A rental firm that hires out robots by the month to small metalworking shops wants a floor-standing six-axis arm from us, 300 a year. It loads machines and does light welding. It has to carry 6 kg with the centre of gravity up to 80 mm in front of the tool face (call it 120 N when it brakes), and reach 1,290 mm from the base axis to the wrist centre. Axis speeds from the base up: 140, 160, 170, 450, 375 and 550°/s. The base should swing at least 300°, the tool should come back to within 0.1 mm, and I want it under 150 kg so their hoist and vans cope.

Some things are fixed. The tool face is ISO 9409-1-40-4-M6. Their decks have four M12 studs on a 220 mm square and two 10 mm pins at (75, 112) and (-75, -112) mm from the centre. Their cabinets supply 200 V servo power and 24 V for brakes, through two size 16B rectangular connectors. The shops are dry but dusty, 5 to 40 °C.

Renters are rough. They will run the base into its end at full speed, and someone will hook a cable and pull 200 N. Arms also sit unplugged in the store for six months and must still know their position. The firm's technicians have hand tools only, and want to change motors, cables and crash damage with the arm on its deck, then find zero again. Parts and labour should stay under 9,500 dollars without the cabinet. We mill, turn and weld in house, and buy from the usual plastics and rubber moulders, forges, gear cutters, extruders, sheet-metal firms, die casters, foundries and board makers.

**Design reasoning**

**1. What the joints must hold**

The worst pose is the arm stretched out level. From the shoulder to the load is 517 + 614 + 102 + 80 = 1,313 mm, so the payload asks 6 × 9.81 × 1.313 = 77 Nm. I estimate 186 Nm more from the arm's own weight, about 263 Nm at J2. At J3 the same sum gives about 92 Nm. The bending wrist axis, J5, sees 6 × 9.81 × 0.182 = 10.7 Nm plus its own weight, about 12 Nm. J4 sees the same when the wrist is bent square.

**2. Link lengths**

J2 stands 160 mm ahead of J1 and 440 mm above the foot. The upper arm is 517 mm, the elbow offset 130 mm and the forearm 600 mm. Reach is 160 + 517 + √(600² + 130²) = 1,291 mm; with an upper arm of 515 mm it would fall 1 mm short.

**3. Drives that repeat and survive**

Planetary gearheads are cheaper, but their backlash is multiplied by more than a metre of arm. J1 to J3 therefore get two-stage cycloidal reducers, 121:1, whose own bearings carry the arm. J4 to J6 get strain-wave units, which are lighter where weight costs torque.

| Axis | Needed, Nm | Rated / peak, Nm | Motor speed at full axis speed |
|---|---|---|---|
| J1 | acceleration only | 412 / 1,029 | 2,820 of 4,500 rpm |
| J2 | 263 | 412 / 1,029 | 3,230 of 4,500 |
| J3 | 92 | 167 / 412 | 3,430 of 5,000 |
| J4 | 12 | 28 / 73 | 5,460 of 6,000 |
| J5 | 12 | 15 / 29 | 5,000 of 6,000 |
| J6 | load in line | 11 / 23 | 4,580 of 6,000 |

J3's reducer size would be overloaded at J2: 167 Nm against 263. J1 takes the same 1.5 kW motor, reducer, flange and pinion as J2, which saves part numbers.

The J3 motor sits on the elbow. Moving it to the shoulder would take 3.1 × 9.81 × 0.517 = 16 Nm off J2, but needs a belt through the arm, where I want the cables.

**4. Links: iron below, aluminium above**

Mass below the shoulder costs no lifting torque, so base and turret are ductile iron. Upper arm, elbow and forearm are A356-T6; iron with the same walls would weigh about 2.6 times as much. Weldments need jigs, stress relief and much fitting. Die casting needs tools that 300 a year won't repay. Sand casting gives closed, hollow links for the price of patterns and cores.

The upper arm is a box 70 mm thick with 7 to 8 mm walls. J2's peak torque gives 1,029,000 / 73,000 = 14 MPa at mid-length. A blow at J2's stops, which I estimate at 30 kN, is worse: at most 30,000 × 137 / 84,000 = 49 MPa where it lands. A keyhole at each end carries the core, then gives access to the reducer screws and cables.

Six M14 screws join J2's reducer to the arm. At 72 kN each and friction of 0.1 they hold 6 × 72,000 × 0.05 × 0.1 = 2,160 Nm, twice the peak. A steel ring spreads their load on the aluminium.

**5. Crashes at the ends of travel**

A rigid J1 stop would pass the blow to the castings and reducer. Instead, a tapered S355 finger 10 mm thick stands in a groove under the turret, 1° past ±170°. The drive's peak puts 1,029 / 0.137 = 7.5 kN on it. It folds at about 355 × 10 × 18² / 4 / 30 = 9.6 kN, though its surface yields from 355 × 10 × 18² / 6 / 30 = 6.4 kN, so a push at full torque can already leave a slight bend. I estimate 125 J in a full-speed blow and 10 to 13 mm of bending if the drive is cut at contact. If it keeps pushing at its peak, only 9.6 − 7.5 = 2.1 kN is left to stop the arm, and 125 / 2.1 = 60 mm is nearly the finger's whole free length of 65 mm. Four M10 screws on the outside of the drum release it.

J2 meets two 50 mm urethane bumpers on a dowelled steel plate. Buttresses inside the arm back up the places they strike. J3 has one bumper on the elbow.

**6. A forearm with a hole through it**

A J4 motor on the axis would block the wrist leads. It sits 57 mm to the side and drives a hollow 50:1 unit through a 35:51 gear pair. A steel sleeve with a 16 mm bore guards the leads. The pinion runs at π × 0.0464 × 5,464 / 60 = 13 m/s, so the teeth are helical and run in oil. Their 0.12 mm backlash is worth 0.12 / 33.8 / 50 × 182 = 0.013 mm at the load.

The J5 motor lies across the forearm and drives its reducer by a toothed belt. J6's motor sits in the wrist, in line with its reducer. Driving both from the elbow through nested shafts and bevels would lighten the wrist, but adds gears and backlash.

**7. Cables that get pulled and twisted**

Six cables make a rolling loop inside the base, bent to at least 7.5 diameters. A hollow J1 would shorten them, but would need an offset motor and another gear pair.

Two 8 mm trunks run through the upper arm. They enter and leave on the joint axes, so their outside loops mainly twist. Clamps on the turret, in the arm and on an elbow bracket take the pull. Loose torsion-rated leads pass J4 and J5, tied at both ends of each twisting length.

**8. Zero, storage and lifting**

Notch pairs at J1 to J4 and J6 take a stepped key; J5 takes a 4 mm pin. Two lithium cells keep the encoder counts at 0.5 mA. At 2.4 Ah each that is 4.8 / 0.0005 = 9,600 hours, or 13 months. They are changed through a hatch between the base connectors. An M10 eye on the turret and two M10 swivel hoist rings on the arm take a sling.

**9. Making**

- Base, turret: sand-cast iron, mostly 1.25° draft, 3 mm stock on machined faces.
- Upper arm, elbow, forearm and two identical forearm covers: sand-cast A356, milled.
- Wrist body, junction cap, tension block: milled 6061.
- Flanges, nose cap, adapter, pulleys: turned 6061. Tool flange and support ring: turned C45.
- Input pinions: 16MnCr5, hobbed, hardened and ground. J4 gears: 42CrMo4 bought at 300 HB and finish-hobbed, so no quench distorts them.
- Stops, clamp rings, brackets, flat covers, gaskets and slit grommets: laser-cut sheet, bent where needed. Only the trunk grommet needs a rubber mould.
- Bought: motors with brakes and absolute encoders, reducers, belt, bearings, seals, connectors, clamps, bumpers, hoist rings, felt ring, warning labels.

**10. Assembly and service**

1. Fit shelf, liner and drain hose in the base, and glue the felt ring on its rim. Set on the turret with its J1 reducer, screw the carrier from below, then fit the stop and J1 motor.
2. Add J2's reducer, stop plate, upper arm and motor; then the elbow with J3.
3. Build forearm and wrist on the bench, and hang them on the elbow with four long screws. Turn the J4 motor as it enters, because its teeth are helical.
4. Lay in tested harnesses, then close grommets, clamps, covers and connector plate. The motors' warning labels are glued on before the forearm covers.

Motors and harnesses come out with the robot on its deck. The J1 reducer and the turret do not: the screws that release them are under the base.

**11. Check against the brief**

- Payload and braking load: steady torques met, as in the table. At 120 N, J5 needs about 24 Nm of its 29 Nm peak. The J4 bearing may carry 187 Nm of tilting; the controller's ramps must keep it under 160 Nm. To be tested.
- Reach: met, 160 + 517 + 614 = 1,291 mm.
- Speeds: within the motors' limits, as in the table; with 6 kg on, to be tested. Base swing: met, 340°.
- Return within 0.1 mm: to be tested.
- Mass: 130 kg estimated against 150; to be weighed with harness and grease.
- Tool face: met, four M6 threads and a 6 mm pin hole on a 40 mm circle, round a 25 mm recess. Cabinet connections: the two sockets are size 16B, but the firm must still confirm that its contact layout and encoder signals match. Deck: the pattern is met, with 14 mm holes on a 220 mm square. One pin enters a round hole, the other a slot that points at it, with 1 mm of room each way; two round holes would bind on any error in the pins' distance. The fit on the firm's own pins is to be tested.
- Dust: to be tested. Covers have gaskets, and a felt ring on the drum's rim closes the 2 mm gap that the turret needs to turn.
- Base crash: to be tested; the finger is spent after one full blow. The cabinet must cut J1's torque at contact; whether it can is a question for the firm.
- 200 N on a cable: missed for the J3 and J4 motor leads, which have no clamp outside the junction cap; to be tested for the others. These leads need clamps on the elbow housing, by the cap and by the plugs; J3's plugs hang well clear of the housing, so their clamp needs a bracket. To be worked out: a place by the cap that leaves the J4 tie screw under the leads in reach, the bracket's shape and strength, and the leads' run from clamp to clamp.
- Six months unplugged: met by calculation, 13 months on fresh cells.
- Service on the deck: motors, cables, J1 stop and bumpers come off from outside; to be tried with hand tools. The links must be propped before a motor of J2 to J5 comes out, since the brakes are in the motors. Props get forgotten, so a yellow label at each of these motors' screws says to prop or sling the link first. For J2 to J4 it is glued to the motor, so a spare motor must come with its own. A lock pin would fit only at set angles, and a dead motor may leave its joint short of them. Missed for the J1 reducer and the turret: may the robot leave its deck for those two repairs? I put this to the firm. Zero: found with key and pin, though J5's pin goes in under the far forearm cover; how closely after a motor change is to be tested.
- Hoisting: to be proof-loaded. The sling pulls across the two threads in the arm, so these carry swivel hoist rings rated for a side pull, which plain eyes are not.
- Temperature: to be tested.
- Light welding: not shown. The torch needs an insulated mount, to keep welding current out of the bearings, and its hose a path along the arm; neither is drawn.
- Cost: not costed; quotes and labour must be added up against the 9,500 dollars before release. Shared J1 and J2 drives, one wrist motor type, identical covers, sand patterns and cut sheet serve it.

J4 to J6 have no hard stops, so a controller fault could overtwist the leads through J4 and J5. Both need stops: a fixed one at J5, and a trailing one at J4, which turns 420°. J4 twists its leads 210° over 290 mm, and their life is to be tested.

The model below doesn't have these stops, the clamps for the J3 and J4 motor leads, or the torch's mount and hose path yet. I won't release it before they are drawn.

design.py (build123d, millimetres) builds the pieces and their assembly, and ends with product, the parts list, where each made piece names the folder of its shop programs. Its other words: bodies: what moves as one, the first standing still; joins: how the copies of a body hold; joints: a tree, each at 0 in the pose drawn; couples: gears, screws, belts and cables; cables: drawn only; order: each copy with the way it comes from, and how far; show: about six seconds of the product at work; stands: false if it is held, hung or bolted down; mounted: what a wall, door or bench holds; yearly: how many are made in a year; spec: the ratings, loads, sizes and flows of such a product; drives: what moves each axis; tools: tool points with their payload; tolerances: datums, sizes and fits that matter, by piece. Part 1 of 5:

FILE: design.py
"""Six-axis industrial robot arm: 6 kg payload, 1,290 mm reach to the wrist centre."""

import math
from dataclasses import dataclass, replace
from functools import cache

from build123d import *


# ---------------------------------------------------------------- Axes and pose
SHOULDER_AHEAD, SHOULDER_HIGH = 160, 440
ARM_LONG, ELBOW_OFFSET, FOREARM_LONG, WRIST_LONG = 517, 130, 600, 102
ARM_RISE, FOREARM_RISE, WRIST_BEND = 19.5, 34.5, 46

# ---------------------------------------------------------------- Shop sizes
DRAFT, POCKET_DRAFT, BLEND = 1.25, 2, 5
IRON_STOCK, ALLOY_STOCK, COVER_STOCK = 3, 2.5, 2  # on cast faces that are machined
LEAD_IN, PLAY = 0.5, 0.04  # chamfer of pilots and bores; what a pilot is under its bore
GASKET, GASKET_SET = 1, 0.8  # as cut, and as squeezed
O_CORD, O_GROOVE_WIDE, O_GROOVE_DEEP = 2, 2.7, 1.6
PITCH = {3: 0.5, 4: 0.7, 5: 0.8, 6: 1, 8: 1.25, 10: 1.5, 12: 1.75, 14: 2, 16: 2}
CLEARANCE = {3: 3.4, 4: 4.5, 5: 5.5, 6: 6.6, 8: 9, 10: 11, 12: 13.5, 14: 15.5}
CAP_HEAD = {3: (5.5, 2.5), 4: (7, 3), 5: (8.5, 4), 6: (10, 5), 8: (13, 6), 10: (16, 8), 12: (18, 10), 14: (21, 12), 16: (24, 14)}  # ISO 4762: head, key
COUNTERBORE, COUNTERSINK = {3: 6, 4: 7.5, 6: 11, 10: 18}, 9.2  # the countersink is for ISO 10642 M4
DOWEL_GRIP, DOWEL_TIGHT = 0.012, 0.02  # hardened dowels, ISO 8734 m6, in holes reamed H7; the hole that keeps a dowel is reamed so much under
DOWEL_SLIP, DOWEL_POSITION = 0.03, 0.02  # stop plate and tool flange slip over their dowels: their holes are reamed so much over, and lie within that zone
# With an axis at its zero, a stepped key drops into a notch on each side of the joint; J5 takes a pin. The encoder's own angle then gives the zero exactly
ZERO_WIDE, ZERO_DEEP, ZERO_LONG, ZERO_SHORT, ZERO_PIN = 4, 2.5, 10, 4, 4
J1_ZERO_ANGLE, GAUGE_AT = -35, (156, 0)  # the notch in the disc's skirt; the hole for a dial gauge, on the cable box
J2_ZERO_ANGLE, J3_ZERO_ANGLE, J5_ZERO_R = 180, 30, 36  # at zero the upper arm stands upright, the forearm is level and the wrist straight


@dataclass(frozen=True)
class Motor:
    """A servo motor: its face at z = 0, its shaft toward +z, its sockets toward +x."""
    frame: float
    pilot: float
    pcd: float
    screw: int
    flange: float
    notch: float  # the corners are open from here out, for the screws
    shaft: float
    shaft_long: float
    key: float
    end_screw: int
    stator_long: float
    brake_long: float
    long: float
    cap: float
    bearing: tuple  # bore, outside, width
    sockets: tuple = ()  # power and encoder: thread, and distance behind the face; the wrist motors have flying leads instead
    o_ring: float = 0  # the wrist motors have none, and are screwed from the front


@dataclass(frozen=True)
class Cycloid:
    """A two-stage cycloidal reducer; heights count from the motor's face toward the output."""
    flange: float
    pcd: float
    screw: int
    pilot: float
    back: float
    seat: float
    front: float
    nose: float
    face: float
    carrier: float
    carrier_screw: int
    carrier_r: float
    module: float
    pin_r: float
    pin: float
    throw: float
    bearing: tuple  # bore, outside
    gear: tuple  # where the first stage lies
    o_rings: tuple  # case, carrier
    dowel: tuple  # diameter, length
    dowel_r: float
    clamp_ring: tuple  # bore, outside


MAIN_MOTOR = Motor(110, 95, 130, 8, 12, 36, 19, 35, 6, 5, 104, 30, 160, 74, (20, 47, 14), ((24, 88), (18, 147)), 99)
ELBOW_MOTOR = Motor(80, 70, 90, 6, 8, 25, 16, 30, 5, 4, 88, 26, 138, 60, (17, 35, 10), ((14, 78), (12, 126)), 72)
ROLL_MOTOR = Motor(60, 50, 70, 4, 6, 20, 14, 28, 5, 5, 47, 16, 80, 52, (15, 32, 9), ((12, 38), (10, 71)), 52)
WRIST_MOTOR = Motor(40, 30, 46, 3, 6, 16, 8, 20, 0, 3, 56, 18, 92, 35, (9, 20, 6))
MOTOR_PILOT_HIGH, SHAFT_SHOULDER, SHAFT_FLAT, SOCKET_SEAT = 2.5, 4, 0.5, 2
LEAD_OUTLET, LEAD_OUTLET_WIDE, LEAD_OUTLET_HIGH = (33, 45), 11, 5  # the flying leads leave this grommet toward the motor's rear
SOCKET_THREAD = 8  # its length
# Round plugs: thread, body, run to the bend, angle, leg
PLUGS = {"J1 power": (24, 29, 30, 0, 0), "J1 encoder": (18, 24, 52, 60, 64), "J2 power": (24, 29, 54, 90, 78), "J2 encoder": (18, 24, 72, 90, 78),
         "J3 power": (14, 18, 16, 45, 18), "J3 encoder": (12, 16, 16, 45, 18), "J4 power": (12, 15, 20, 90, 18), "J4 encoder": (10, 13, 19, 90, 12)}
SADDLED = ("J1 power", "J1 encoder", "J2 power", "J2 encoder")  # these have a fluted coupling ring, and a saddle with two screws that grips the cable
PLUG_FLUTES, PLUG_FLUTE, SADDLE_EAR, SADDLE_THICK = 12, 3, 7, 10
# The in-line connectors of J5 and J6: width, height and lead. With its latch, the larger plug passes a hole of 13.5
INLINE = {"power": (9.7, 8.3, 4), "encoder": (9, 5.5, 3.5)}
INLINE_SOCKET, INLINE_PLUG, INLINE_NOSE, INLINE_WALL, INLINE_LATCH, INLINE_BARB = (-9, 8), 7, 7, 0.9, (3.4, 2.7), 0.6  # the socket's ends count from the strip's rear face
# RV-40E and RV-20E frame sizes, 121:1
MAIN_GEAR = Cycloid(190, 175, 8, 160, 45, 57, 83, 97, 113, 150, 14, 50, 1, 66, 5, 1.2, (126, 148), (98, 107), (151, 136), (10, 30), 58, (70, 130))
ELBOW_GEAR = Cycloid(145, 135, 6, 124, 40, 50, 72, 83, 97, 116, 10, 39, 0.8, 51, 4, 0.9, (98, 116), (84, 92), (118, 107), (8, 30), 45, (56, 100))
CASE_SCREWS, RING_PINS, PINION_TEETH, PLANET_TEETH = 16, 40, 18, 54
CARRIER_ANGLES, DOWEL_ANGLES, DOWEL_DEEP = (60, 90, 120, 240, 270, 300), (42, 222), 12
# The pilot centres each carrier, and a diamond pin in its first dowel hole clocks it. The pin bears only along the circle, and takes up 0.09 each way in its distance from the pilot
DIAMOND_LAND, DIAMOND_WAIST = 0.2, 0.7  # as shares of its diameter
CLAMP_RING_THICK = 8  # steel rings spread the carrier screws' load on the upper arm
CARRIER_PILOT_DEEP, CASE_GAP = 3, 0.1
PINION_START, PINION_WALL, PINION_FLOOR, HOB_ROOM, BACKLASH = 5, 5.5, 6, 12, 0.08
KEYWAY_DEEP = {5: 2.3, 6: 2.8}  # DIN 6885, in the hub
KEY_LONG = {19: 22, 16: 18, 14: 14}
PLUG_THREAD, PLUG_PITCH, PLUG_LONG, PLUG_HEAD = 10, 1, 8, 14  # DIN 908 grease plugs
EARTH_LUG_THICK, LUG_END, EARTH_WASHER = 1, (20, 0, 2.6), (6.4, 11, 0.7)  # DIN 6798 A, pressed flat

# ---------------------------------------------------------------- Base
BASE_PARTING, DRUM_LOW, DRUM_HIGH = 16, 5, 156
DRUM_R, DRUM_TOP_R, DRUM_WALL, BASE_FLOOR = 138, 135, 12, 15
DRUM_IN_R, DRUM_MOUTH_R = DRUM_R - DRUM_WALL, DRUM_TOP_R - DRUM_WALL
FELT_RING = (248, 257, 1.95)  # bore, outside, height; inside the stop's groove. It is 3 thick and pressed by the turret, but drawn 0.05 short of it
FOOT_OUT, FOOT_IN, FOOT_HIGH, FOOT_CORNER, FOOT_DRAFT = 130, 47, 22, 16, 3
ANCHOR_AT, ANCHOR_HOLE, ANCHOR_SEAT, ANCHOR_SEAT_D, STUD_LONG = 110, 14, 20, 26, 100
LOCATING_AT, LOCATING_PIN, LOCATING_ROOM = (75, 112), 10, 1  # two pins in the deck bring a refitted robot back to its place; one enters a slot that points at the other, with so much room each way
DECK = 20  # the studs end in the deck that the robot is bolted to; their hold in it is left out
BOX_REAR, BOX_HALF, BOX_LOW, BOX_HIGH, BOX_WALL, BOX_EDGE = 215, 93, 12, 132, 11, 7
BOX_MID, BOX_CAST = (BOX_LOW + BOX_HIGH) / 2, BOX_REAR + 5
J1_FACE = 222  # the motor's face
J1_CARRIER = J1_FACE - MAIN_GEAR.face
PEDESTAL_R, PEDESTAL_IN_R, PEDESTAL_TOP, PEDESTAL_UNDER, PEDESTAL_SEAT = 82, 70, J1_CARRIER + CARRIER_PILOT_DEEP, 81, 126
J1_RANGE, J1_OVERRUN = 170, 1
FINGER_SEAT, FINGER_SEAT_LOW, FINGER_THICK, FINGER_FOOT, FINGER_FOOT_HALF, FINGER_SCREWS = 132, 40, 10, (58, 106), 86, (140, 24)
FINGER_ROOT, FINGER_NECK, FINGER_BLEND, FINGER_HEAD, FINGER_HEAD_AT, FINGER_TOP = 26, 10, 8, 20, 165, 171
FINGER_COLUMN, FINGER_COLUMN_TOP, FINGER_RUN_OUT = 28, 110, 8
STOP_R, STOP_GROOVE_WIDE, STOP_GROOVE_DEEP, STOP_GROOVE_CORNER = FINGER_SEAT + FINGER_THICK / 2, 16, 15, 3.2
RIB_ANGLES, RIB_R, RIB_WIDE, RIB_FACE = (0, -70), 103, 22, 107  # they carry the loop's shelf; the rear one also has the J1 drain and the earth screw
DRAIN_HIGH, DRAIN_R, EARTH_HIGH = 91, 55, 60
OUTLET_X, OUTLET_Y, OUTLET_BOSS, FITTING_LONG = 168, (72, 90), 22, 20  # a hose takes the old grease to a plug in the box's far wall
# The J1 loop is a band of two rows of three cables. Its bend has a radius of 7.5 diameters or more, and rolls half as far as J1 turns
LOOP_ANGLE, LOOP_R, LOOP_PITCH, LOOP_ROWS = 150, 109, 8, ((19.6, 150), (27.5, 142))
TIE_ANGLE, TIE_WINDOW, TIE_HIGH, TIE_FOOT = 32, (25, 17), 18, 16  # in reach of the box's mouth
LINER_THICK, LINER_FLOOR_R, LINER_WALL, LINER_FLOOR = 0.5, 92, (45, 315), (55, 275)  # from angle to angle
SHELF_R, SHELF_ANGLES, SHELF_LOW, SHELF_THICK, SHELF_SCREW_R = (97, 122), (-85, 50), 132, 6, 104
PLATE_THICK, PLATE_HALF, PLATE_HIGH = 5, 91, 119
PLATE_BACK = BOX_REAR + GASKET_SET
SOCKET_Y, SOCKET_BODY, SOCKET_FLANGE, SOCKET_HOLES, SOCKET_CUTOUT = 48, (43, 93), 113, (32, 103), (35, 86)  # size 16B
SOCKET_DEEP, HOOD_DEEP, INSERT_DEEP = 29, 45, 14
BOARD_SIZE, BOARD_THICK, BOARD_HOLES, BOARD_STANDOFF, BOARD_SOCKET = (46, 92), 1.6, (36, 82), 25, (0, 38)
BOARD_CELLS, HOLDER_PEGS, HOLDER_PEG = ((-9.5, 22), (9.5, 22)), ((6, -2.75), (-6, -49.2)), 2.6  # plus ends of two AA holders, Keystone 2460
HATCH, HATCH_AT, HATCH_COVER, HATCH_COVER_THICK, HATCH_SCREWS = (36, 58), (0, -4), (50, 92), 2, ((0, 39), (0, -39))  # the cells are changed through it, between the sockets

# ---------------------------------------------------------------- Turret
DISC_R, DISC_LOW, DISC_RIM, DISC_TOP = 149, 158, 188, 195
TUB_R, TUB_IN_R, TUB_FLOOR, TUB_TOP, TUB_FRONT, TUB_NOTCH = 106, 94, 213, 260, -70, 57
EYE_Y, EYE_BOSS, EYE_SEAT = -92, 26, TUB_TOP + 1
SLOT_R, SLOT_WIDE, SLOT_ANGLE = 112, 20, 23  # the harness rises here
BOSS_R, BOSS_IN_R, BOSS_NEAR, BOSS_FLOOR, BOSS_FAR, BOSS_STEP = 103, 88, -55, -27, 58, 265
BRACKET_TOE, BRACKET_REAR, BRACKET_RIM, LEDGE, POCKET_CORNER = (-122, 180), -76, 13, 268, 6
GUSSET = ((-140, 274), (-108, 356))
J2_FACE = -35
FLANGE_HUB, FLANGE_SEAT, FLANGE_ROOM, FLANGE_WALL, FLANGE_PLUG_R = 158, 37, 144, 24, 66  # motor flange
FLANGE_RECESS, FLANGE_PLAY = MAIN_GEAR.flange + 2, 0.16
# Two bumpers on a dowelled plate meet the arm's flanks 1 degree past each end of J2; a blow at full speed and reach is 30 kN
J2_BUMPER_R, J2_BUMPER_ANGLES, J2_BUMPER = 163, (-28, 278), (50, 16, 36)  # diameter, screw, length
STOP_PLATE_THICK, STOP_PLATE_LOW, STOP_PLATE_RIM, STOP_DOWEL = 20, BOSS_STEP + 1, 22, (12, 40)
STOP_SCREWS, STOP_DOWELS = ((-91, 345), (-91, 283), (-132, 322), (-160, 322)), ((-91, 314), (-186, 322))
STOP_PLATE_TOP = ((-96, 364, 10), (-124, 336, 25), (-208, 336, 8))  # clear of the J2 reducer
CLAMP_Y, CLAMP_PAD, CLAMP_PAD_END, CLAMP_SIZE, CLAMP_SPAN, TRUNK = 127, 198, 146, (30, 36, 27), 20, 8  # DIN 3015-3 twin clamp
COMB_THICK, COMB_ANGLE, COMB_R, COMB_WIDE, COMB_SEAT, COMB_ROOM = 6, 32, 117.5, 20, 187, (116.5, 25, 204)  # it lies in a recess of the disc: radius, width, top
GROMMET_THICK, GROMMET_SQUEEZE, SLIT = 8, 1.15, 0.4
COMB = ((-17.5, 7.5), (-10.5, 6.5), (-3.5, 7.5), (3.5, 6.5), (10.5, TRUNK), (17.5, TRUNK))  # angle and size of each cable
SLEEVING = 3  # what a braided sleeve adds to the cables of J1 and J2, and to the trunks, in the open

# ---------------------------------------------------------------- Upper arm
CARRIER_FACE = J2_FACE + MAIN_GEAR.face
ARM_PAD, ARM_NEAR, ARM_PARTING, ARM_FAR = CARRIER_FACE - CARRIER_PILOT_DEEP, 82, 90, 152
ARM_HUBS, ARM_HALVES, ARM_BLEND, ARM_EDGE = (100, 72), (67, 44), 30, 7
ARM_WALL, ARM_FLOOR, ARM_ROOF, ARM_SEAT, ARM_SEAT_R = 8, 90, 145, 98, (66, 52)
ARM_MOUTH_R, ARM_MOUTH_WIDE = (72, 57), 46  # a keyhole at each end of the far wall, over the carrier screws and the clamp
ARM_COVER_THICK, ARM_COVER_LAP, ARM_COVER_BOSS = 3, 12, (11, 137)  # a cover on a gasket shuts each keyhole; its screws end in bosses
ARM_COVER_ANGLES, ARM_COVER_TIP = (40, 96, 152), 55  # its screws, to both sides: round the hub, and round the slot's end
# The trunks pass each cover on the joint's axis, in a split gland. Their loops keep their bend and only twist, by 300 degrees a metre from the middle of the range
GLAND_THREAD, GLAND_PITCH, GLAND_LONG, GLAND_BODY, GLAND_NUT, GLAND_SPAN = 40, 1.5, 14, (46, 17), (50, 7), 12
TRUNK_RUN, TRUNK_BEND, J2_LOOP_ANGLE = 20, 72, -70
ARM_BUTTRESS_AT, ARM_BUTTRESS_HALVES, ARM_BUTTRESS_PROUD = 137, (36, 14), 14  # inside each flank, from floor to roof, where the J2 bumpers strike
ARM_LUGS = ((0, 71.7, 122, 11), (ARM_LONG, 227, 86, 14))  # hub, angle, distance from the hub, radius
ARM_STOP_LUG = (ARM_LONG, 270, 86, 14)  # meets the J3 bumper 3 degrees past the open end of the range
LUG_NEAR, LUG_FAR = 86, 108
ARM_GATE, ARM_GATE_FAR = ARM_LONG + ARM_HUBS[1] - 2, 112  # the flat where the gate is milled off
ARM_CLAMPS, ARM_CLAMP_SEAT, ARM_EARTH_AT = (115, 427), 100, (-8, 18)
ARM_EYES, ARM_EYE_BOSS = ((165, 20), (375, 20)), 126

# ---------------------------------------------------------------- Elbow
J3_FACE = CARRIER_FACE - ELBOW_GEAR.face
ELBOW_R, ELBOW_IN_R, ELBOW_NEAR, ELBOW_FAR = 80, 66, -32, 68
ELBOW_ROOM, ELBOW_WALL, ELBOW_PLUG = 112, 20, (-50, 0)
NECK = ((-40, 20), (-68, 27), (-119, 73), (-119, 100), (-66, 100), (-62, 76), (-30, 60))
NECK_NEAR, J3_BUMPER_AT, J3_BUMPER = -20, (-84, 60), (40, 12, 35)
CASE_FRONT, CASE_REAR, CASE_NEAR, CASE_FAR, CASE_HALF, CASE_LOBE, CASE_EDGE = -125, -60, -93, 57, 64, 42, 7
CASE_PAD, CASE_PAD_CORNER = (-89, 55, -45, 59), 9  # y and z from the J4 axis
GEAR_ROOM, GEAR_WAY, GEAR_MOUTH, GEAR_WALL, PINION_ROOM, PINION_FRONT = 79, 75, 80, 14, 58, -101  # the cored walls stand 4 clear of the teeth
J4_PLUG_X, J4_PLUG_APART, J4_PLUG_SEAT = -88, 36, CASE_FAR - 2  # gears and reducer run in a bath of gear oil, ISO VG 68, filled and drained here
# The J4 gears reach 13 m/s, so they are helical, with an overlap of one pitch, and are finish-hobbed to grade 7 in steel that comes hardened and tempered. Their flanks carry 380 MPa at the peak
J4_MODULE, J4_PINION_TEETH, J4_WHEEL_TEETH, J4_APART, J4_BACKLASH, J4_GEAR_WIDE, J4_GEAR_FRONT = 1.25, 35, 51, 57, 0.12, 12, -89
J4_HELIX = math.degrees(math.acos(J4_MODULE * (J4_PINION_TEETH + J4_WHEEL_TEETH) / 2 / J4_APART))  # right-handed on the pinion
J4_PINION_HUB, J4_WHEEL_HUB, J4_WHEEL_BORE, J4_WHEEL_PCD = 26, 44, 24, 34
J4_PINION_FLOOR, J4_RUN_OUT_R, J4_RUN_OUT_PAST = 5, 8, 3  # the pinion's floor is screwed onto the shaft's end; its keyway runs out into a hole that passes the floor
ROOT_D, J4_FLANGE_FRONT, J4_FLANGE_BORE, J4_TIE_PCD = 114, -148, 48, 96
J4_DOWEL, J4_DOWEL_R = (5, 16), 50
ROLL_FACE, ROLL_D, ROLL_PCD, ROLL_RING, ROLL_FIXED_D, ROLL_FIXED_PCD = -168, 90, 84, 18, 70, 62  # size 20 hollow unit
ROLL_LONG, ROLL_INPUT, ROLL_BORE, ROLL_SCREWS, ROLL_O_RING = 37, 64, 21, 12, 72
J4_FLANGE_O_RING, SPIGOT_O_RING, SPIGOT_GROOVE = 82, 67, 24  # they shut the J4 gears' oil in
SLEEVE_D, SLEEVE_BORE, SLEEVE_FLANGE, SLEEVE_PCD, SLEEVE_SEAL, SEAL_GRIP = 20, 16, (42, 3), 33, (30, 7), 0.2
SLEEVE_SUNK, SLEEVE_TRACK, GRINDING_STOCK = 1.5, 14, 0.1  # its flange is piloted in the forearm; the seal runs on its ground end
CAP_REAR, CAP_NEAR, CAP_WALL, CAP_FAR_WALL, CAP_CORNER = -15, -25, 4, 8, 7
CAP_SPOTS = ((-18, -19), (-18, 52), (48, 52), (48, -38))
# The cables leave by two notches that are open to the cap's sealing face, so that it lifts off them
CAP_LEAD_Z, CAP_TRUNK_Z, CAP_NOTCH, CAP_GROMMET_SQUEEZE = -33, 5, (12, 38), 1.12
CAP_LEADS = {"J4 power": (7, 5.5), "J3 power": (15.5, 7), "J3 encoder": (24.5, 6), "J4 encoder": (32.5, 5)}  # height over the pad and size of each lead
CAP_TRUNK_OVER, CAP_GROMMET_LIP, CAP_GROMMET_DRAFT = 18, 2, 4
CAP_TRUNKS = (CAP_TRUNK_OVER - CLAMP_SPAN / 2, CAP_TRUNK_OVER + CLAMP_SPAN / 2)  # heights over the pad
# A bracket on the neck carries a twin clamp in line with that notch, so that the J3 loop moves neither grommet nor potting
ELBOW_CLAMP_X, ELBOW_CLAMP_SEAT = CASE_REAR + CAP_TRUNK_OVER, ELBOW_OFFSET + CAP_TRUNK_Z - CLAMP_SIZE[2] / 2
BRACKET_THICK, BRACKET_FOOT, BRACKET_SCREWS = 5, (-115, 81.5, 101), ((-106, 90), (-78, 90))  # the foot's front, bottom and top
JUNCTION_Y, JUNCTION_HALF, JUNCTION_HIGH, JUNCTION_SCREW_Z = (22, 38), 38, 17, (-18, 18)  # two blocks, the encoders' on top of the motors'
JUNCTION_PLUG, JUNCTION_PLUG_Z, JUNCTION_SOCKET_DEEP = (14, 16, 13), 20, 4
SLEEVE_TIE_Z, SLEEVE_TIE_HIGH, ELBOW_EARTHS = -23, 9, ((33, 47), (-5, 47))  # under the junction cap

# ---------------------------------------------------------------- Forearm, from the wrist centre toward the elbow
FORK_R, FORK_LONG, FORK_HALF, FORK_GAP = 45, 250, 52, 35
FORK_NOTCH, FORK_WALL, FORK_ROOM = (50, 86), 5.5, 42
TUBE = ((245, 43, 44, 13), (270, 45, 47, 14), (425, 53, 55, 16))  # x, half width, half height, half of each flat
ROOT_FACE, ROOT_FLOOR, ROOT_WALL, ROOT_BORE = FOREARM_LONG + J4_FLANGE_FRONT - 1, FOREARM_LONG + ROLL_FACE, 13, 24
FORK_WINDOWS = ((145, 205, 22, 1), (110, 162, 27, -1), (212, 262, 27, -1))  # ends, half height and side: for the J5 motor, for its leads and for the harness
COVER_FLANGE, COVER_HIGH, COVER_DOME, COVER_WALL, COVER_EDGE, COVER_SLOPE = 4, 26, 39, 4, 11, 6
COVER_SCREW_R, COVER_SCREW_X, COVER_SCALLOP = 40.5, (37, 125, 213), 6.5
BELT_PITCH, BELT_TEETH, BELT_WIDE, BELT_THICK, PULLEY_TEETH = 5, 90, 9, 1.7, 20  # HTD 5M
J5_MOTOR_X = BELT_PITCH * (BELT_TEETH - PULLEY_TEETH) / 2
PULLEY_D, PULLEY_FLANGE, PULLEY_LONG, PULLEY_GROOVE, PULLEY_Y = 30.7, (36, 1.5), 12, (3.2, 2.2), 60
SLIDE_THICK, SLIDE_X, SLIDE_HALF, SLIDE_SLOTS, SLIDE_TRAVEL = 3, (-27, 30), 33, (28, 55), 5
TAB_HALF, TAB_HIGH, TENSION_HIGH = 9, 16, 10.5
BLOCK_X, BLOCK_SIZE, BLOCK_SPAN = 232, (12, 32, 15), 20
LEAD_TIES, LEAD_TIE_HIGH, LEAD_PITCH, FORK_EARTH_X = (244, 180), 13, 4.6, 274  # behind J4 and before J5
# Under the near cover, the sockets of J5 and J6 snap into a bent strip with their latches outward
STRIP_X, STRIP_THICK, STRIP_FOOT, STRIP_HIGH, STRIP_HALF, STRIP_CORNER, STRIP_PLAY, STRIP_SCREWS = 208, 2, 20, 20, 31, 4, 0.2, ((-13, -15.5), (-13, 15.5))
STRIP_SOCKETS = {"J5 power": 23, "J6 power": 8, "J5 encoder": -23, "J6 encoder": -8}
LEAD_BEND, J6_LEAD_BEND = 13, 31  # at rest; and where J5 twists the J6 leads, which leave the wrist on its axis

# ---------------------------------------------------------------- Wrist
WRIST_R, WRIST_HALF, WRIST_FLAT, WRIST_BLEND, NOSE_D = 44, 33, -30, 11, 65
WRIST_ROOM, WRIST_ROOM_CORNER, WRIST_ROOM_END = 43, 9.5, 35
FLAT_D, FLAT_PCD, FLAT_SCREWS, FLAT_NOSE, FLAT_OUTPUT = 62, 56, 8, 48, 36  # size 17 flat strain-wave units
J5_FACE, J5_SEAT, J5_LONG, J5_INPUT, J5_OUTPUT_PCD = 31, 12, 26, 41, 27
J6_FACE, J6_SEAT, J6_LONG, J6_OUTPUT_PCD, ADAPTER_THICK = -88, 10, 24, 17, 6
J6_MOTOR_X = J6_FACE + J6_LONG + ADAPTER_THICK
NOSE_SPIGOT, NOSE_PLAY, NOSE_WALL = 3, 0.1, 8.5
WRIST_STEP = J6_MOTOR_X + NOSE_SPIGOT + 0.5
# A ring on the wrist body runs in a 6810 bearing in the near cheek. The reducer alone locates the wrist: the bearing floats in its seat, and the ring centres itself before it is tightened
SUPPORT_BEARING, SUPPORT_PILOT, SUPPORT_PLAY, SUPPORT_SUNK, SUPPORT_SHOULDER, SUPPORT_LONG = (50, 65, 7), 53, 0.2, 3, 10, 22
SUPPORT_BORE, SUPPORT_WEB, SUPPORT_PCD, LEAD_WAY, WRIST_TIE_R, WRIST_TIE_HIGH = 44, 4, 37, 24, 17, 3.5
SUPPORT_FACE, SUPPORT_WAY = SUPPORT_SUNK - WRIST_HALF, SUPPORT_PILOT + 2
SUPPORT_SEAT = (SUPPORT_BEARING[1] + 0.02, FORK_HALF + SUPPORT_FACE - SUPPORT_SHOULDER + 1)
LEAD_GROOVE, LEAD_GROOVE_Y, LEAD_GROOVE_LONG = 12.5, -21.5, 49  # the J6 motor's leads and their grommet slide in along it
SNAP_RING, SNAP_GROOVE = (47, 54, 2), 2.15  # a spiral ring, which has no lugs, in the groove of DIN 471, 50
TOOL_D, TOOL_RECESS, TOOL_RECESS_DEEP, TOOL_PCD, TOOL_PIN = 50, 25, 6.5, 40, 6  # ISO 9409-1-40-4-M6; the screws' heads lie under the recess's floor
TOOL_DOWEL, TOOL_DOWEL_ANGLE = (3, 8), 45

# ---------------------------------------------------------------- Frames
BASE = Pos(0, 0, DECK)
SHOULDER = BASE * Pos(-SHOULDER_AHEAD, 0, SHOULDER_HIGH)
ARM = SHOULDER * Rot(0, -ARM_RISE, 0)
ELBOW = ARM * Pos(ARM_LONG, 0, 0) * Rot(0, ARM_RISE + FOREARM_RISE, 0)
ROLL = ELBOW * Pos(0, 0, ELBOW_OFFSET)
FORE = ROLL * Pos(-FOREARM_LONG, 0, 0)
WRIST = FORE * Rot(0, -WRIST_BEND, 0)
UP, DOWN, NEAR, FAR, FRONT, REAR = (0, 0, 1), (0, 0, -1), (0, -1, 0), (0, 1, 0), (-1, 0, 0), (1, 0, 0)
ADD, CUT, KEEP = Mode.ADD, Mode.SUBTRACT, Mode.INTERSECT


def facing(at, out, across=None):
    """The plane through a point with its normal along out."""
    return Plane(at, across or (FAR if out[0] else REAR), out)


def side(y):
    """The sketch plane of a side view (x, z) at y; its normal points to the viewer."""
    return Plane.XZ.offset(-y)


def polar(r, angle, centre=(0, 0)):
    return centre[0] + r * math.cos(math.radians(angle)), centre[1] + r * math.sin(math.radians(angle))


def ring(count, pcd, start=0, centre=(0, 0)):
    return [polar(pcd / 2, start + 360 * k / count, centre) for k in range(count)]


def grid(wide, high, centre=(0, 0)):
    return [(centre[0] + u * wide / 2, centre[1] + v * high / 2) for u, v in ((1, 1), (-1, 1), (-1, -1), (1, -1))]


def on_x(x, spots):
    return [(x, y, z) for y, z in spots]


def on_y(y, spots):
    return [(x, y, z) for x, z in spots]


def on_z(z, spots):
    return [(x, y, z) for x, y in spots]


def lean(length, angle=DRAFT):
    return length * math.tan(math.radians(angle))


# ---------------------------------------------------------------- Hole patterns
@dataclass(frozen=True)
class Holes:
    """Like holes: their mouths, the way out of the metal, the drill and its depth; a thread; a counterbore (diameter, depth) or a countersink."""
    at: list
    out: tuple
    d: float
    depth: float
    through: bool = False
    thread: float = 0
    pitch: float = 0
    thread_deep: float = 0
    sink: tuple = ()
    countersink: float = 0


def tapped(at, out, size, deep, through=False, pitch=0):
    pitch = pitch or PITCH[size]
    return Holes(at, out, round(size - pitch + 0.01, 1), deep if through else deep + 3 * pitch, through, size, pitch, deep)


def passing(at, out, size, deep, sunk=0):
    return Holes(at, out, CLEARANCE[size], deep, True, sink=(COUNTERBORE[size], sunk) if sunk else ())


def plugged(at, out, deep):
    return tapped(at, out, PLUG_THREAD, deep, True, PLUG_PITCH)


def dowelled(at, out, dowel, deep, under=0):
    """Blind holes, reamed past the dowel's end."""
    return Holes(at, out, round(dowel[0] - under, 2), deep + 2)


def rim(centre, out, r, angle):
    """The place of a zero notch: on a rim, in its end face, with x pointing outward. Angles turn from x, or round x from y."""
    u, v = polar(1, angle)
    away = Vector((0, u, v) if out[0] else (u, 0, v) if out[1] else (u, v, 0))
    return Plane(Vector(centre) + away * r, away, out)


def case_spots(gear, centre=(0, 0)):
    return ring(CASE_SCREWS, gear.pcd, 0, centre)


def carrier_spots(gear, centre=(0, 0)):
    return [polar(gear.carrier_r, angle, centre) for angle in CARRIER_ANGLES]


def dowel_spots(gear):
    return [polar(gear.dowel_r, angle) for angle in DOWEL_ANGLES]


def diamond_spot(gear, centre=(0, 0)):
    """In a link, which faces the carrier and so has its angles the other way round."""
    return polar(gear.dowel_r, -DOWEL_ANGLES[0], centre)


def motor_spots(motor, centre=(0, 0)):
    return ring(4, motor.pcd, 45, centre)


def from_j2(spots):
    return [(x + SHOULDER_AHEAD, z - SHOULDER_HIGH, *r) for x, z, *r in spots]


def arm_half(x):
    return ARM_HALVES[0] + (ARM_HALVES[1] - ARM_HALVES[0]) * x / ARM_LONG


def arm_cover_spots(k):
    """The screws of the cover at J2 or at J3, about that axis."""
    _, r, reach = KEYHOLES[k]
    half = [polar((ARM_MOUTH_WIDE + ARM_COVER_LAP) / 2, ARM_COVER_TIP, (abs(reach), 0)), *(polar(r + ARM_COVER_LAP / 2, angle) for angle in ARM_COVER_ANGLES)]
    return [(u if reach > 0 else -u, way * v) for way in (1, -1) for u, v in half[::way]]


KEYHOLES = [(hub, r, clamp - hub) for hub, r, clamp in zip((0, ARM_LONG), ARM_MOUTH_R, ARM_CLAMPS)]
J2_AT, J3_AT, J4_AT, J4_MOTOR_AT = (-SHOULDER_AHEAD, SHOULDER_HIGH), (ARM_LONG, 0), (0, ELBOW_OFFSET), (-J4_APART, ELBOW_OFFSET)
PLATE_SPOTS = [(y * (BOX_HALF - 8), z * 42) for y in (-1, 1) for z in (-1, 0, 1)] + [(0, z * (PLATE_HIGH / 2 - 6)) for z in (-1, 1)]
SOCKET_SPOTS = [spot for y in (-SOCKET_Y, SOCKET_Y) for spot in grid(*SOCKET_HOLES, (y, 0))]
COVER_SPOTS = [(-COVER_SCREW_R, 0), *((x, COVER_SCREW_R) for x in COVER_SCREW_X), (FORK_LONG + COVER_SCREW_R, 0), *((x, -COVER_SCREW_R) for x in COVER_SCREW_X[::-1])]
COMB_SPOTS, SHELF_SPOTS = [polar(COMB_R, way * COMB_ANGLE) for way in (1, -1)], [polar(SHELF_SCREW_R, angle) for angle in RIB_ANGLES]
FLAT_SPOTS, SUPPORT_SPOTS = ring(FLAT_SCREWS, FLAT_PCD, 180 / FLAT_SCREWS), grid(*polar(SUPPORT_PCD, 30))
FINGER_SPOTS = grid(*FINGER_SCREWS, (0, sum(FINGER_FOOT) / 2))
J2_BUMPERS = [polar(J2_BUMPER_R, angle, J2_AT) for angle in J2_BUMPER_ANGLES]
J1_SEAT, J2_SEAT, J3_SEAT = J1_FACE - FLANGE_SEAT, J2_FACE + FLANGE_SEAT, J3_FACE + ELBOW_GEAR.seat

ANCHOR_HOLES = Holes(on_z(0, grid(2 * ANCHOR_AT, 2 * ANCHOR_AT)), DOWN, ANCHOR_HOLE, FOOT_HIGH, True)
ANCHOR_SEATS = Holes(on_z(FOOT_HIGH + 2, grid(2 * ANCHOR_AT, 2 * ANCHOR_AT)), UP, ANCHOR_SEAT_D, FOOT_HIGH + 2 - ANCHOR_SEAT, True)
BASE_CARRIER_HOLES = passing(on_z(PEDESTAL_UNDER, carrier_spots(MAIN_GEAR)), DOWN, MAIN_GEAR.carrier_screw, J1_CARRIER - PEDESTAL_UNDER)
BASE_DOWEL_HOLE = dowelled(on_z(J1_CARRIER, [diamond_spot(MAIN_GEAR)]), UP, MAIN_GEAR.dowel, MAIN_GEAR.dowel[1] - DOWEL_DEEP)
BASE_LOCATING_HOLE = Holes([(*LOCATING_AT, 0)], DOWN, LOCATING_PIN, 12)
BASE_FINGER_TAPS = tapped(on_y(FINGER_SEAT, FINGER_SPOTS), FAR, 10, 17.5)
BASE_DRAIN_HOLE = Holes([(DRAIN_R, 0, J1_CARRIER)], UP, 8, J1_CARRIER - DRAIN_HIGH + 1)
BASE_DRAIN_TAP = replace(tapped([(RIB_FACE, 0, DRAIN_HIGH)], REAR, PLUG_THREAD, PLUG_LONG + 2, pitch=PLUG_PITCH), depth=RIB_FACE - DRAIN_R + 3)
BASE_DRAIN_SEAT = Holes([(RIB_FACE + 8, 0, DRAIN_HIGH)], REAR, PLUG_HEAD + 2, 8, True)
BASE_OUTLET_TAP = plugged([(OUTLET_X, OUTLET_Y[1], DRAIN_HIGH)], FAR, OUTLET_Y[1] - OUTLET_Y[0])
BASE_OUTLET_SEAT = Holes([(OUTLET_X, BOX_HALF, DRAIN_HIGH)], FAR, PLUG_HEAD + 2, BOX_HALF - OUTLET_Y[1], True)
BASE_EARTH_TAP = tapped([(RIB_FACE, 0, EARTH_HIGH)], REAR, 6, 11)
BASE_EARTH_SEAT = Holes([(RIB_FACE + 8, 0, EARTH_HIGH)], REAR, RIB_WIDE, 8, True)
BASE_TIE_TAP = tapped(on_z(0, [polar(LOOP_R, TIE_ANGLE)]), DOWN, 6, BASE_FLOOR, True)
BASE_SHELF_TAPS = tapped(on_z(PEDESTAL_TOP, SHELF_SPOTS), UP, 4, 10.2)
BASE_GAUGE_TAP = tapped(on_z(BOX_HIGH, [GAUGE_AT]), UP, 5, 5)
SHELF_HOLES = replace(passing(on_z(SHELF_THICK, SHELF_SPOTS), UP, 4, SHELF_THICK), countersink=COUNTERSINK)
BASE_PLATE_TAPS = tapped(on_x(BOX_REAR, [(y, BOX_MID + z) for y, z in PLATE_SPOTS]), REAR, 4, 9)

J1_CASE_TAPS = tapped(on_z(J1_SEAT, case_spots(MAIN_GEAR)), DOWN, MAIN_GEAR.screw, 16)
J2_CASE_TAPS = tapped(on_y(J2_SEAT, case_spots(MAIN_GEAR, J2_AT)), FAR, MAIN_GEAR.screw, 16)
COMB_TAPS = tapped(on_z(COMB_SEAT, COMB_SPOTS), UP, 5, 10)
EYE_TAP = tapped([(0, EYE_Y, EYE_SEAT)], UP, 10, 20)
TURRET_CLAMP_TAP = tapped([(0, CLAMP_Y, CLAMP_PAD)], UP, 6, 12)
STOP_TAPS = tapped(on_y(BOSS_FAR, STOP_SCREWS), FAR, 10, 23)
STOP_DOWEL_HOLES = dowelled(on_y(BOSS_FAR, STOP_DOWELS), FAR, STOP_DOWEL, STOP_DOWEL[1] - STOP_PLATE_THICK + 1, DOWEL_TIGHT)

FLANGE_CASE_HOLES = passing(on_z(MAIN_GEAR.seat, case_spots(MAIN_GEAR)), UP, MAIN_GEAR.screw, MAIN_GEAR.seat - FLANGE_SEAT)
FLANGE_MOTOR_TAPS = tapped(on_z(0, motor_spots(MAIN_MOTOR)), DOWN, MAIN_MOTOR.screw, 15)
FLANGE_PLUG_TAP = plugged([(0, -FLANGE_PLUG_R, 0)], DOWN, FLANGE_WALL)

ARM_J2_HOLES = passing(on_y(CARRIER_FACE, carrier_spots(MAIN_GEAR)), NEAR, MAIN_GEAR.carrier_screw, ARM_SEAT - CARRIER_FACE)
ARM_J3_HOLES = passing(on_y(CARRIER_FACE, carrier_spots(ELBOW_GEAR, J3_AT)), NEAR, ELBOW_GEAR.carrier_screw, ARM_SEAT - CARRIER_FACE)
ARM_DOWEL_HOLES = [Holes(on_y(CARRIER_FACE, [diamond_spot(gear, hub)]), NEAR, gear.dowel[0], ARM_SEAT - CARRIER_FACE, True) for gear, hub in ((MAIN_GEAR, (0, 0)), (ELBOW_GEAR, J3_AT))]
ARM_PLUG_TAPS = plugged(on_y(ARM_SEAT, [(0, 0), J3_AT]), FAR, ARM_SEAT - CARRIER_FACE)
ARM_CLAMP_TAPS = tapped(on_y(ARM_CLAMP_SEAT, [(x, 0) for x in ARM_CLAMPS]), FAR, 6, ARM_CLAMP_SEAT - ARM_NEAR, True)
ARM_CLAMP_SEATS = Holes(on_y(ARM_CLAMP_SEAT + 3, [(x, 0) for x in ARM_CLAMPS]), FAR, 26, 3, True)
ARM_EYE_TAPS = tapped(on_y(ARM_FAR, ARM_EYES), FAR, 10, ARM_FAR - ARM_EYE_BOSS, True)
ARM_COVER_TAPS = tapped(on_y(ARM_FAR, [(KEYHOLES[k][0] + u, v) for k in (0, 1) for u, v in arm_cover_spots(k)]), FAR, 4, 9.5)
ARM_EARTH_TAP = tapped(on_y(ARM_SEAT, [ARM_EARTH_AT]), FAR, 6, 11)
ARM_LUG_HOLE = Holes(on_y(LUG_NEAR, [polar(ARM_LUGS[1][2], ARM_LUGS[1][1], J3_AT)]), NEAR, 9, LUG_FAR - LUG_NEAR, True)

J3_CASE_TAPS = tapped(on_y(J3_SEAT, case_spots(ELBOW_GEAR)), FAR, ELBOW_GEAR.screw, 14.5)
J3_MOTOR_TAPS = tapped(on_y(J3_FACE, motor_spots(ELBOW_MOTOR)), NEAR, ELBOW_MOTOR.screw, 12)
J3_PLUG_TAP = plugged(on_y(J3_FACE, [ELBOW_PLUG]), NEAR, ELBOW_WALL)
J3_BUMPER_TAP = tapped(on_y(ELBOW_FAR, [J3_BUMPER_AT]), FAR, J3_BUMPER[1], 23)
J4_TIE_HOLES = passing(on_x(CASE_FRONT, ring(4, J4_TIE_PCD, 45, J4_AT)), FRONT, 6, CASE_REAR - CASE_FRONT - 7)
J4_TIE_SINKS = Holes(on_x(CASE_REAR, ring(4, J4_TIE_PCD, 45, J4_AT)), REAR, COUNTERBORE[6], 7, True)
J4_MOTOR_TAPS = tapped(on_x(CASE_REAR, motor_spots(ROLL_MOTOR, J4_MOTOR_AT)), REAR, ROLL_MOTOR.screw, 9.2)
CAP_TAPS = tapped(on_x(CASE_REAR, [(y, ELBOW_OFFSET + z) for y, z in CAP_SPOTS]), REAR, 4, 9.2)
JUNCTION_TAPS = tapped(on_x(CASE_REAR, [(sum(JUNCTION_Y) / 2, ELBOW_OFFSET + z) for z in JUNCTION_SCREW_Z]), REAR, 4, 8.5)
SLEEVE_TIE_TAP = tapped([(CASE_REAR, 0, ELBOW_OFFSET + SLEEVE_TIE_Z)], REAR, 4, 8.5)
ELBOW_EARTH_TAPS = tapped(on_x(CASE_REAR, [(y, ELBOW_OFFSET + z) for y, z in ELBOW_EARTHS]), REAR, 6, 11)
ELBOW_BRACKET_TAPS = tapped(on_y(ELBOW_FAR, BRACKET_SCREWS), FAR, 6, 12.5)
BRACKET_CLAMP_TAP = tapped([(ELBOW_CLAMP_SEAT, ELBOW_CLAMP_X, 2 * BRACKET_THICK + CLAMP_SIZE[0] / 2)], REAR, 6, BRACKET_THICK, True)
ELBOW_DOWEL_HOLE = dowelled([(CASE_FRONT, J4_DOWEL_R, ELBOW_OFFSET)], FRONT, J4_DOWEL, J4_DOWEL[1] / 2)
J4_PLUG_SPOTS = [(J4_PLUG_X, ELBOW_OFFSET + way * J4_PLUG_APART / 2) for way in (1, -1)]
J4_PLUG_TAPS = replace(tapped(on_y(J4_PLUG_SEAT, J4_PLUG_SPOTS), FAR, PLUG_THREAD, PLUG_LONG + 2, pitch=PLUG_PITCH), depth=J4_PLUG_SEAT - GEAR_ROOM / 3)
J4_PLUG_SEATS = Holes(on_y(CASE_FAR + 2, J4_PLUG_SPOTS), FAR, PLUG_HEAD + 2, CASE_FAR + 2 - J4_PLUG_SEAT, True)

J4_FLANGE_LONG, J4_FLANGE_FLOOR, J4_FLANGE_PILOT = CASE_FRONT - J4_FLANGE_FRONT, ROLL_FACE + ROLL_LONG - J4_FLANGE_FRONT, 4
J4_FLANGE_HOLES = passing(on_z(J4_FLANGE_LONG + J4_FLANGE_PILOT, ring(ROLL_SCREWS, ROLL_FIXED_PCD, 15)), UP, 3, J4_FLANGE_LONG + J4_FLANGE_PILOT - J4_FLANGE_FLOOR)
J4_FLANGE_TAPS = tapped(on_z(J4_FLANGE_LONG, ring(4, J4_TIE_PCD, 45)), UP, 6, 14)
J4_FLANGE_DOWEL_HOLE = dowelled([(J4_DOWEL_R, 0, J4_FLANGE_LONG)], UP, J4_DOWEL, J4_DOWEL[1] / 2, DOWEL_TIGHT)
J4_PINION_RIM, J4_PINION_END = CASE_REAR - J4_GEAR_FRONT, ROLL_MOTOR.shaft_long + J4_PINION_FLOOR
J4_RUN_OUT_HOLE = Holes([(J4_RUN_OUT_R, 0, J4_PINION_END)], UP, ROLL_MOTOR.key + 1, J4_PINION_FLOOR + J4_RUN_OUT_PAST)
J4_KEYWAY = PINION_START, J4_PINION_END - J4_RUN_OUT_HOLE.depth + 1
J4_WHEEL_LONG = J4_GEAR_FRONT + J4_GEAR_WIDE - ROLL_FACE - ROLL_INPUT
J4_WHEEL_HOLES = passing(on_z(J4_WHEEL_LONG, ring(4, J4_WHEEL_PCD, 45)), UP, 3, J4_WHEEL_LONG, 3.5)
SLEEVE_HOLES = passing(on_z(SLEEVE_FLANGE[1], ring(3, SLEEVE_PCD, 90)), UP, 3, SLEEVE_FLANGE[1])
CAP_HIGH = round(CAP_REAR - CASE_REAR - GASKET_SET)
CAP_HOLES = passing(on_z(CAP_HIGH, CAP_SPOTS), UP, 4, CAP_HIGH, CAP_HIGH - 16)

FORK_FAR_TAPS = tapped(on_y(FORK_HALF, COVER_SPOTS), FAR, 3, 6.5)
FORK_NEAR_TAPS = tapped(on_y(-FORK_HALF, COVER_SPOTS), NEAR, 3, 6.5)
FORK_ZERO_HOLE = Holes([(J5_ZERO_R, FORK_HALF, 0)], FAR, ZERO_PIN, FORK_HALF - FORK_GAP, True)
FORK_J5_TAPS = tapped(on_y(J5_FACE + J5_SEAT, FLAT_SPOTS), FAR, 3, J5_FACE + J5_SEAT - FORK_GAP, True)
FORK_SLIDE_TAPS = tapped(on_y(FORK_HALF, grid(*SLIDE_SLOTS, (J5_MOTOR_X, 0)) + [(BLOCK_X, way * BLOCK_SPAN / 2) for way in (1, -1)] + [(LEAD_TIES[0], 0)]), FAR, 4, FORK_HALF - FORK_ROOM + 1, True)
FORK_STRIP_TAPS = tapped(on_y(-FORK_HALF, [(LEAD_TIES[1], 0), *((STRIP_X + x, z) for x, z in STRIP_SCREWS)]), NEAR, 4, FORK_HALF - FORK_ROOM + 1, True)
FORK_EARTH_TAP = tapped([(FORK_EARTH_X, -FORK_HALF, 0)], NEAR, 6, 16, True)
ROOT_TAPS = tapped(on_x(ROOT_FLOOR, ring(ROLL_SCREWS, ROLL_PCD, 15)), REAR, 3, 8)
ROOT_SLEEVE_TAPS = tapped(on_x(ROOT_FLOOR - SLEEVE_SUNK, ring(3, SLEEVE_PCD, 90)), REAR, 3, 8)
COVER_HOLES = passing(on_z(0, COVER_SPOTS), DOWN, 3, COVER_FLANGE)
COVER_SCALLOPS = Holes(on_z(COVER_HIGH, COVER_SPOTS), UP, COVER_SCALLOP, COVER_HIGH - COVER_FLANGE + 0.5, True)
PULLEY_TAP = tapped([(PULLEY_D / 2, 0, (PULLEY_LONG + PULLEY_FLANGE[1]) / 2)], REAR, 4, PULLEY_D / 2 - 2, True)
BLOCK_HOLES = passing(on_z(BLOCK_SIZE[2], [(0, way * BLOCK_SPAN / 2) for way in (1, -1)]), UP, 4, BLOCK_SIZE[2], 4.5)
BLOCK_BOLT_HOLE = passing([(BLOCK_SIZE[0] / 2, 0, TENSION_HIGH)], REAR, 3, BLOCK_SIZE[0])
TAB_TAP = tapped([(SLIDE_X[1] + 2 * SLIDE_THICK, 0, TENSION_HIGH)], REAR, 3, SLIDE_THICK, True)

WRIST_J5_HOLES = passing(on_y(J5_FACE, ring(6, J5_OUTPUT_PCD)), FAR, 4, J5_FACE - WRIST_ROOM / 2)

WRIST_J5_SINKS = Holes(on_y(J5_FACE - 15, ring(6, J5_OUTPUT_PCD)), NEAR, COUNTERBORE[4], 10, True)
WRIST_J5_WAYS = Holes(on_y(SUPPORT_FACE, ring(6, J5_OUTPUT_PCD)), NEAR, 8, -SUPPORT_FACE - WRIST_ROOM / 2 + 1, True)
WRIST_SUPPORT_TAPS = tapped(on_y(SUPPORT_FACE, SUPPORT_SPOTS), NEAR, 3, -SUPPORT_FACE - WRIST_ROOM / 2, True)
WRIST_NOSE_TAPS = tapped(on_x(J6_MOTOR_X, FLAT_SPOTS), FRONT, 3, 8)
WRIST_ZERO_HOLE = Holes([(J5_ZERO_R, WRIST_HALF, 0)], FAR, ZERO_PIN, 8)
SUPPORT_HOLES = passing(on_z(0, SUPPORT_SPOTS), DOWN, 3, SUPPORT_WEB)
SUPPORT_TIE_TAP = tapped([(0, -WRIST_TIE_R, 0)], DOWN, 3, SUPPORT_WEB, True)
ADAPTER_HOLES = passing(on_z(ADAPTER_THICK, FLAT_SPOTS), UP, 3, ADAPTER_THICK)
ADAPTER_MOTOR_HOLES = passing(on_z(ADAPTER_THICK, motor_spots(WRIST_MOTOR)), UP, 3, ADAPTER_THICK, 3.2)
NOSE_LONG = NOSE_SPIGOT + ADAPTER_THICK + J6_LONG - J6_SEAT + NOSE_WALL
NOSE_HOLES = passing(on_z(NOSE_LONG, FLAT_SPOTS), UP, 3, NOSE_WALL, 4.5)
NOSE_VENT = Holes([(NOSE_D / 2, 0, NOSE_SPIGOT + ADAPTER_THICK / 2)], REAR, 3, 2, True)  # air and spare sealant leave by it as the cap goes on
TOOL_THICK = WRIST_LONG + J6_FACE
TOOL_WEB = TOOL_THICK - TOOL_RECESS_DEEP
TOOL_TAPS = tapped(on_z(TOOL_THICK, ring(4, TOOL_PCD, 45)), UP, 6, TOOL_THICK, True)
TOOL_PIN_HOLE = Holes([(0, TOOL_PCD / 2, TOOL_THICK)], UP, TOOL_PIN, 7)
TOOL_HOLES = passing(on_z(TOOL_WEB, ring(4, J6_OUTPUT_PCD)), UP, 4, TOOL_WEB + 2, 4.2)
TOOL_DOWEL_HOLE = Holes(on_z(0, [polar(J6_OUTPUT_PCD / 2, TOOL_DOWEL_ANGLE)]), DOWN, TOOL_DOWEL[0] + DOWEL_SLIP, TOOL_WEB, True)
STOP_PLATE_HOLES = passing(on_z(0, from_j2(STOP_SCREWS)), DOWN, 10, STOP_PLATE_THICK, 10.5)
STOP_PLATE_DOWEL_HOLES = Holes(on_z(0, from_j2(STOP_DOWELS)), DOWN, STOP_DOWEL[0] + DOWEL_SLIP, STOP_PLATE_THICK, True)
STOP_PLATE_TAPS = tapped(on_z(0, from_j2(J2_BUMPERS)), DOWN, J2_BUMPER[1], STOP_PLATE_THICK, True)
HATCH_TAPS = tapped(on_z(PLATE_THICK, HATCH_SCREWS), UP, 4, PLATE_THICK, True)
SOCKET_TAPS = tapped(on_z(PLATE_THICK, SOCKET_SPOTS), UP, 4, PLATE_THICK, True)

# The zero notches, in pairs
BASE_ZERO, DISC_ZERO = rim((0, 0, DRUM_HIGH), UP, DRUM_TOP_R, J1_ZERO_ANGLE), rim((0, 0, DISC_LOW), DOWN, DISC_R, J1_ZERO_ANGLE)
BOSS_ZERO, ARM_J2_ZERO = rim(on_y(BOSS_FAR, [J2_AT])[0], FAR, BOSS_R - lean(BOSS_FAR), J2_ZERO_ANGLE), rim((0, ARM_NEAR, 0), NEAR, ARM_HUBS[0], J2_ZERO_ANGLE - 90)
ELBOW_ZERO, ARM_J3_ZERO = rim((0, ELBOW_FAR, 0), FAR, ELBOW_R - lean(ELBOW_FAR), J3_ZERO_ANGLE), rim((ARM_LONG, ARM_NEAR, 0), NEAR, ARM_HUBS[1], J3_ZERO_ANGLE - 90)
J4_FLANGE_ZERO, ROOT_ZERO = rim((0, 0, 0), DOWN, ROOT_D / 2, 0), rim((ROOT_FACE, 0, 0), REAR, ROOT_D / 2, 0)
TOOL_ZERO = rim((0, 0, 0), DOWN, TOOL_D / 2, 0)
NOSE_ZERO = rim((0, 0, NOSE_LONG), UP, TOOL_D / 2 + 1 + ZERO_DEEP, 180)


# ---------------------------------------------------------------- Features
def outline(points, plane=Plane.XY):
    """A closed sketch through (u, v) corners; a third number rounds that corner."""
    twice_area = sum(a[0] * b[1] - b[0] * a[1] for a, b in zip(points, [*points[1:], points[0]]))
    with BuildSketch(plane) as sketch:
        Polygon(*[p[:2] for p in (points if twice_area > 0 else points[::-1])], align=None)
        for p in points:
            if len(p) > 2:
                fillet(sketch.vertices().sort_by_distance((p[0], p[1], 0))[0], p[2])
    return sketch.sketch


def oblong(u0, u1, v0, v1, corner=0, plane=Plane.XY):
    return outline([(u, v, corner) if corner else (u, v) for u, v in ((u0, v0), (u1, v0), (u1, v1), (u0, v1))], plane)


def slot(a, b, wide, plane=Plane.XY):
    with BuildSketch(plane) as sketch:
        SlotCenterPoint(((a[0] + b[0]) / 2, (a[1] + b[1]) / 2), b, wide)
    return sketch.sketch


def bent_slot(r, angle, wide, plane=Plane.XY, middle=0):
    """A slot along a circle, so far to either side of its middle."""
    with BuildLine(mode=Mode.PRIVATE) as arc:
        CenterArc((0, 0), r, middle - angle, 2 * angle)
    with BuildSketch(plane) as sketch:
        SlotArc(arc.edge(), wide)
    return sketch.sketch


def turned(profile, plane=Plane.XY, mode=ADD):
    """Revolves a (radius, height) profile about the plane's normal."""
    revolve(outline(profile, Plane(plane.origin, plane.x_dir, -plane.y_dir)), Axis(plane.origin, plane.z_dir), mode=mode)


def rod(d, low, high, plane=Plane.XY, spots=((0, 0),), mode=ADD):
    """Cylinders along the plane's normal."""
    with Locations(*[plane.location * Pos(u, v, (low + high) / 2) for u, v in spots]):
        Cylinder(d / 2, abs(high - low), mode=mode)


def tube(bore, d, low, high, plane=Plane.XY, mode=ADD):
    turned([(bore / 2, low), (d / 2, low), (d / 2, high), (bore / 2, high)], plane, mode)


def block(x, y, z, mode=ADD):
    with Locations((sum(x) / 2, sum(y) / 2, sum(z) / 2)):
        Box(abs(x[1] - x[0]), abs(y[1] - y[0]), abs(z[1] - z[0]), mode=mode)


def seat(d, deep, plane):
    """A bore with its lead-in, sunk into the face at the plane."""
    r = d / 2
    turned([(0, -deep), (r, -deep), (r, -LEAD_IN), (r + LEAD_IN, 0), (r + LEAD_IN, 0.01), (0, 0.01)], plane, CUT)


def drill(*patterns):
    """Threads stand at their major diameter; blind holes end in the drill's point."""
    for h in patterns:
        r = h.d / 2
        wall = [(h.sink[0] / 2, 0), (h.sink[0] / 2, -h.sink[1]), (r, -h.sink[1])] if h.sink else [(r, 0)]
        if h.countersink:
            wall = [(h.countersink / 2, 0), (r, r - h.countersink / 2)]
        if h.thread:
            wall = [(h.thread / 2, 0), (h.thread / 2, -h.thread_deep)] + ([] if h.through else [(r, -h.thread_deep)])
        end = [(0, -h.depth)] if h.through else [(0, -h.depth - lean(r, 20))]
        with BuildPart(mode=Mode.PRIVATE) as hole:
            turned([(0, 0), *wall, *([] if h.thread and h.through else [(r, -h.depth)]), *end])
        with Locations(*[facing(at, h.out) for at in h.at]):
            add(hole.part, mode=CUT)


def notch(place, long=ZERO_LONG):
    extrude(slot((ZERO_WIDE / 2 - ZERO_DEEP, 0), (2 * ZERO_WIDE, 0), ZERO_WIDE, place), -long, mode=CUT)


def drafted(sketch, deep, way, angle=DRAFT, mode=ADD):
    """Extrudes a sketch, narrowing as it goes."""
    face = sketch.face()
    extrude(face if face.normal_at().dot(Vector(way)) > 0 else -face, deep, taper=angle, mode=mode)


def inside_edges(part):
    """The sharp inside corners of a solid."""
    normals = {}
    for face in part.faces():
        for edge in face.edges():
            normals.setdefault(edge, []).append(face.normal_at(edge @ 0.5))
    return ShapeList(edge for edge, (a, *b) in normals.items() if b and a.get_angle(b[0]) > 15 and part.is_inside(edge @ 0.5 + (a - b[0]).normalized() * 0.2))


def pitch_radius(module, teeth, helix=0):
    return module * teeth / 2 / math.cos(math.radians(helix))
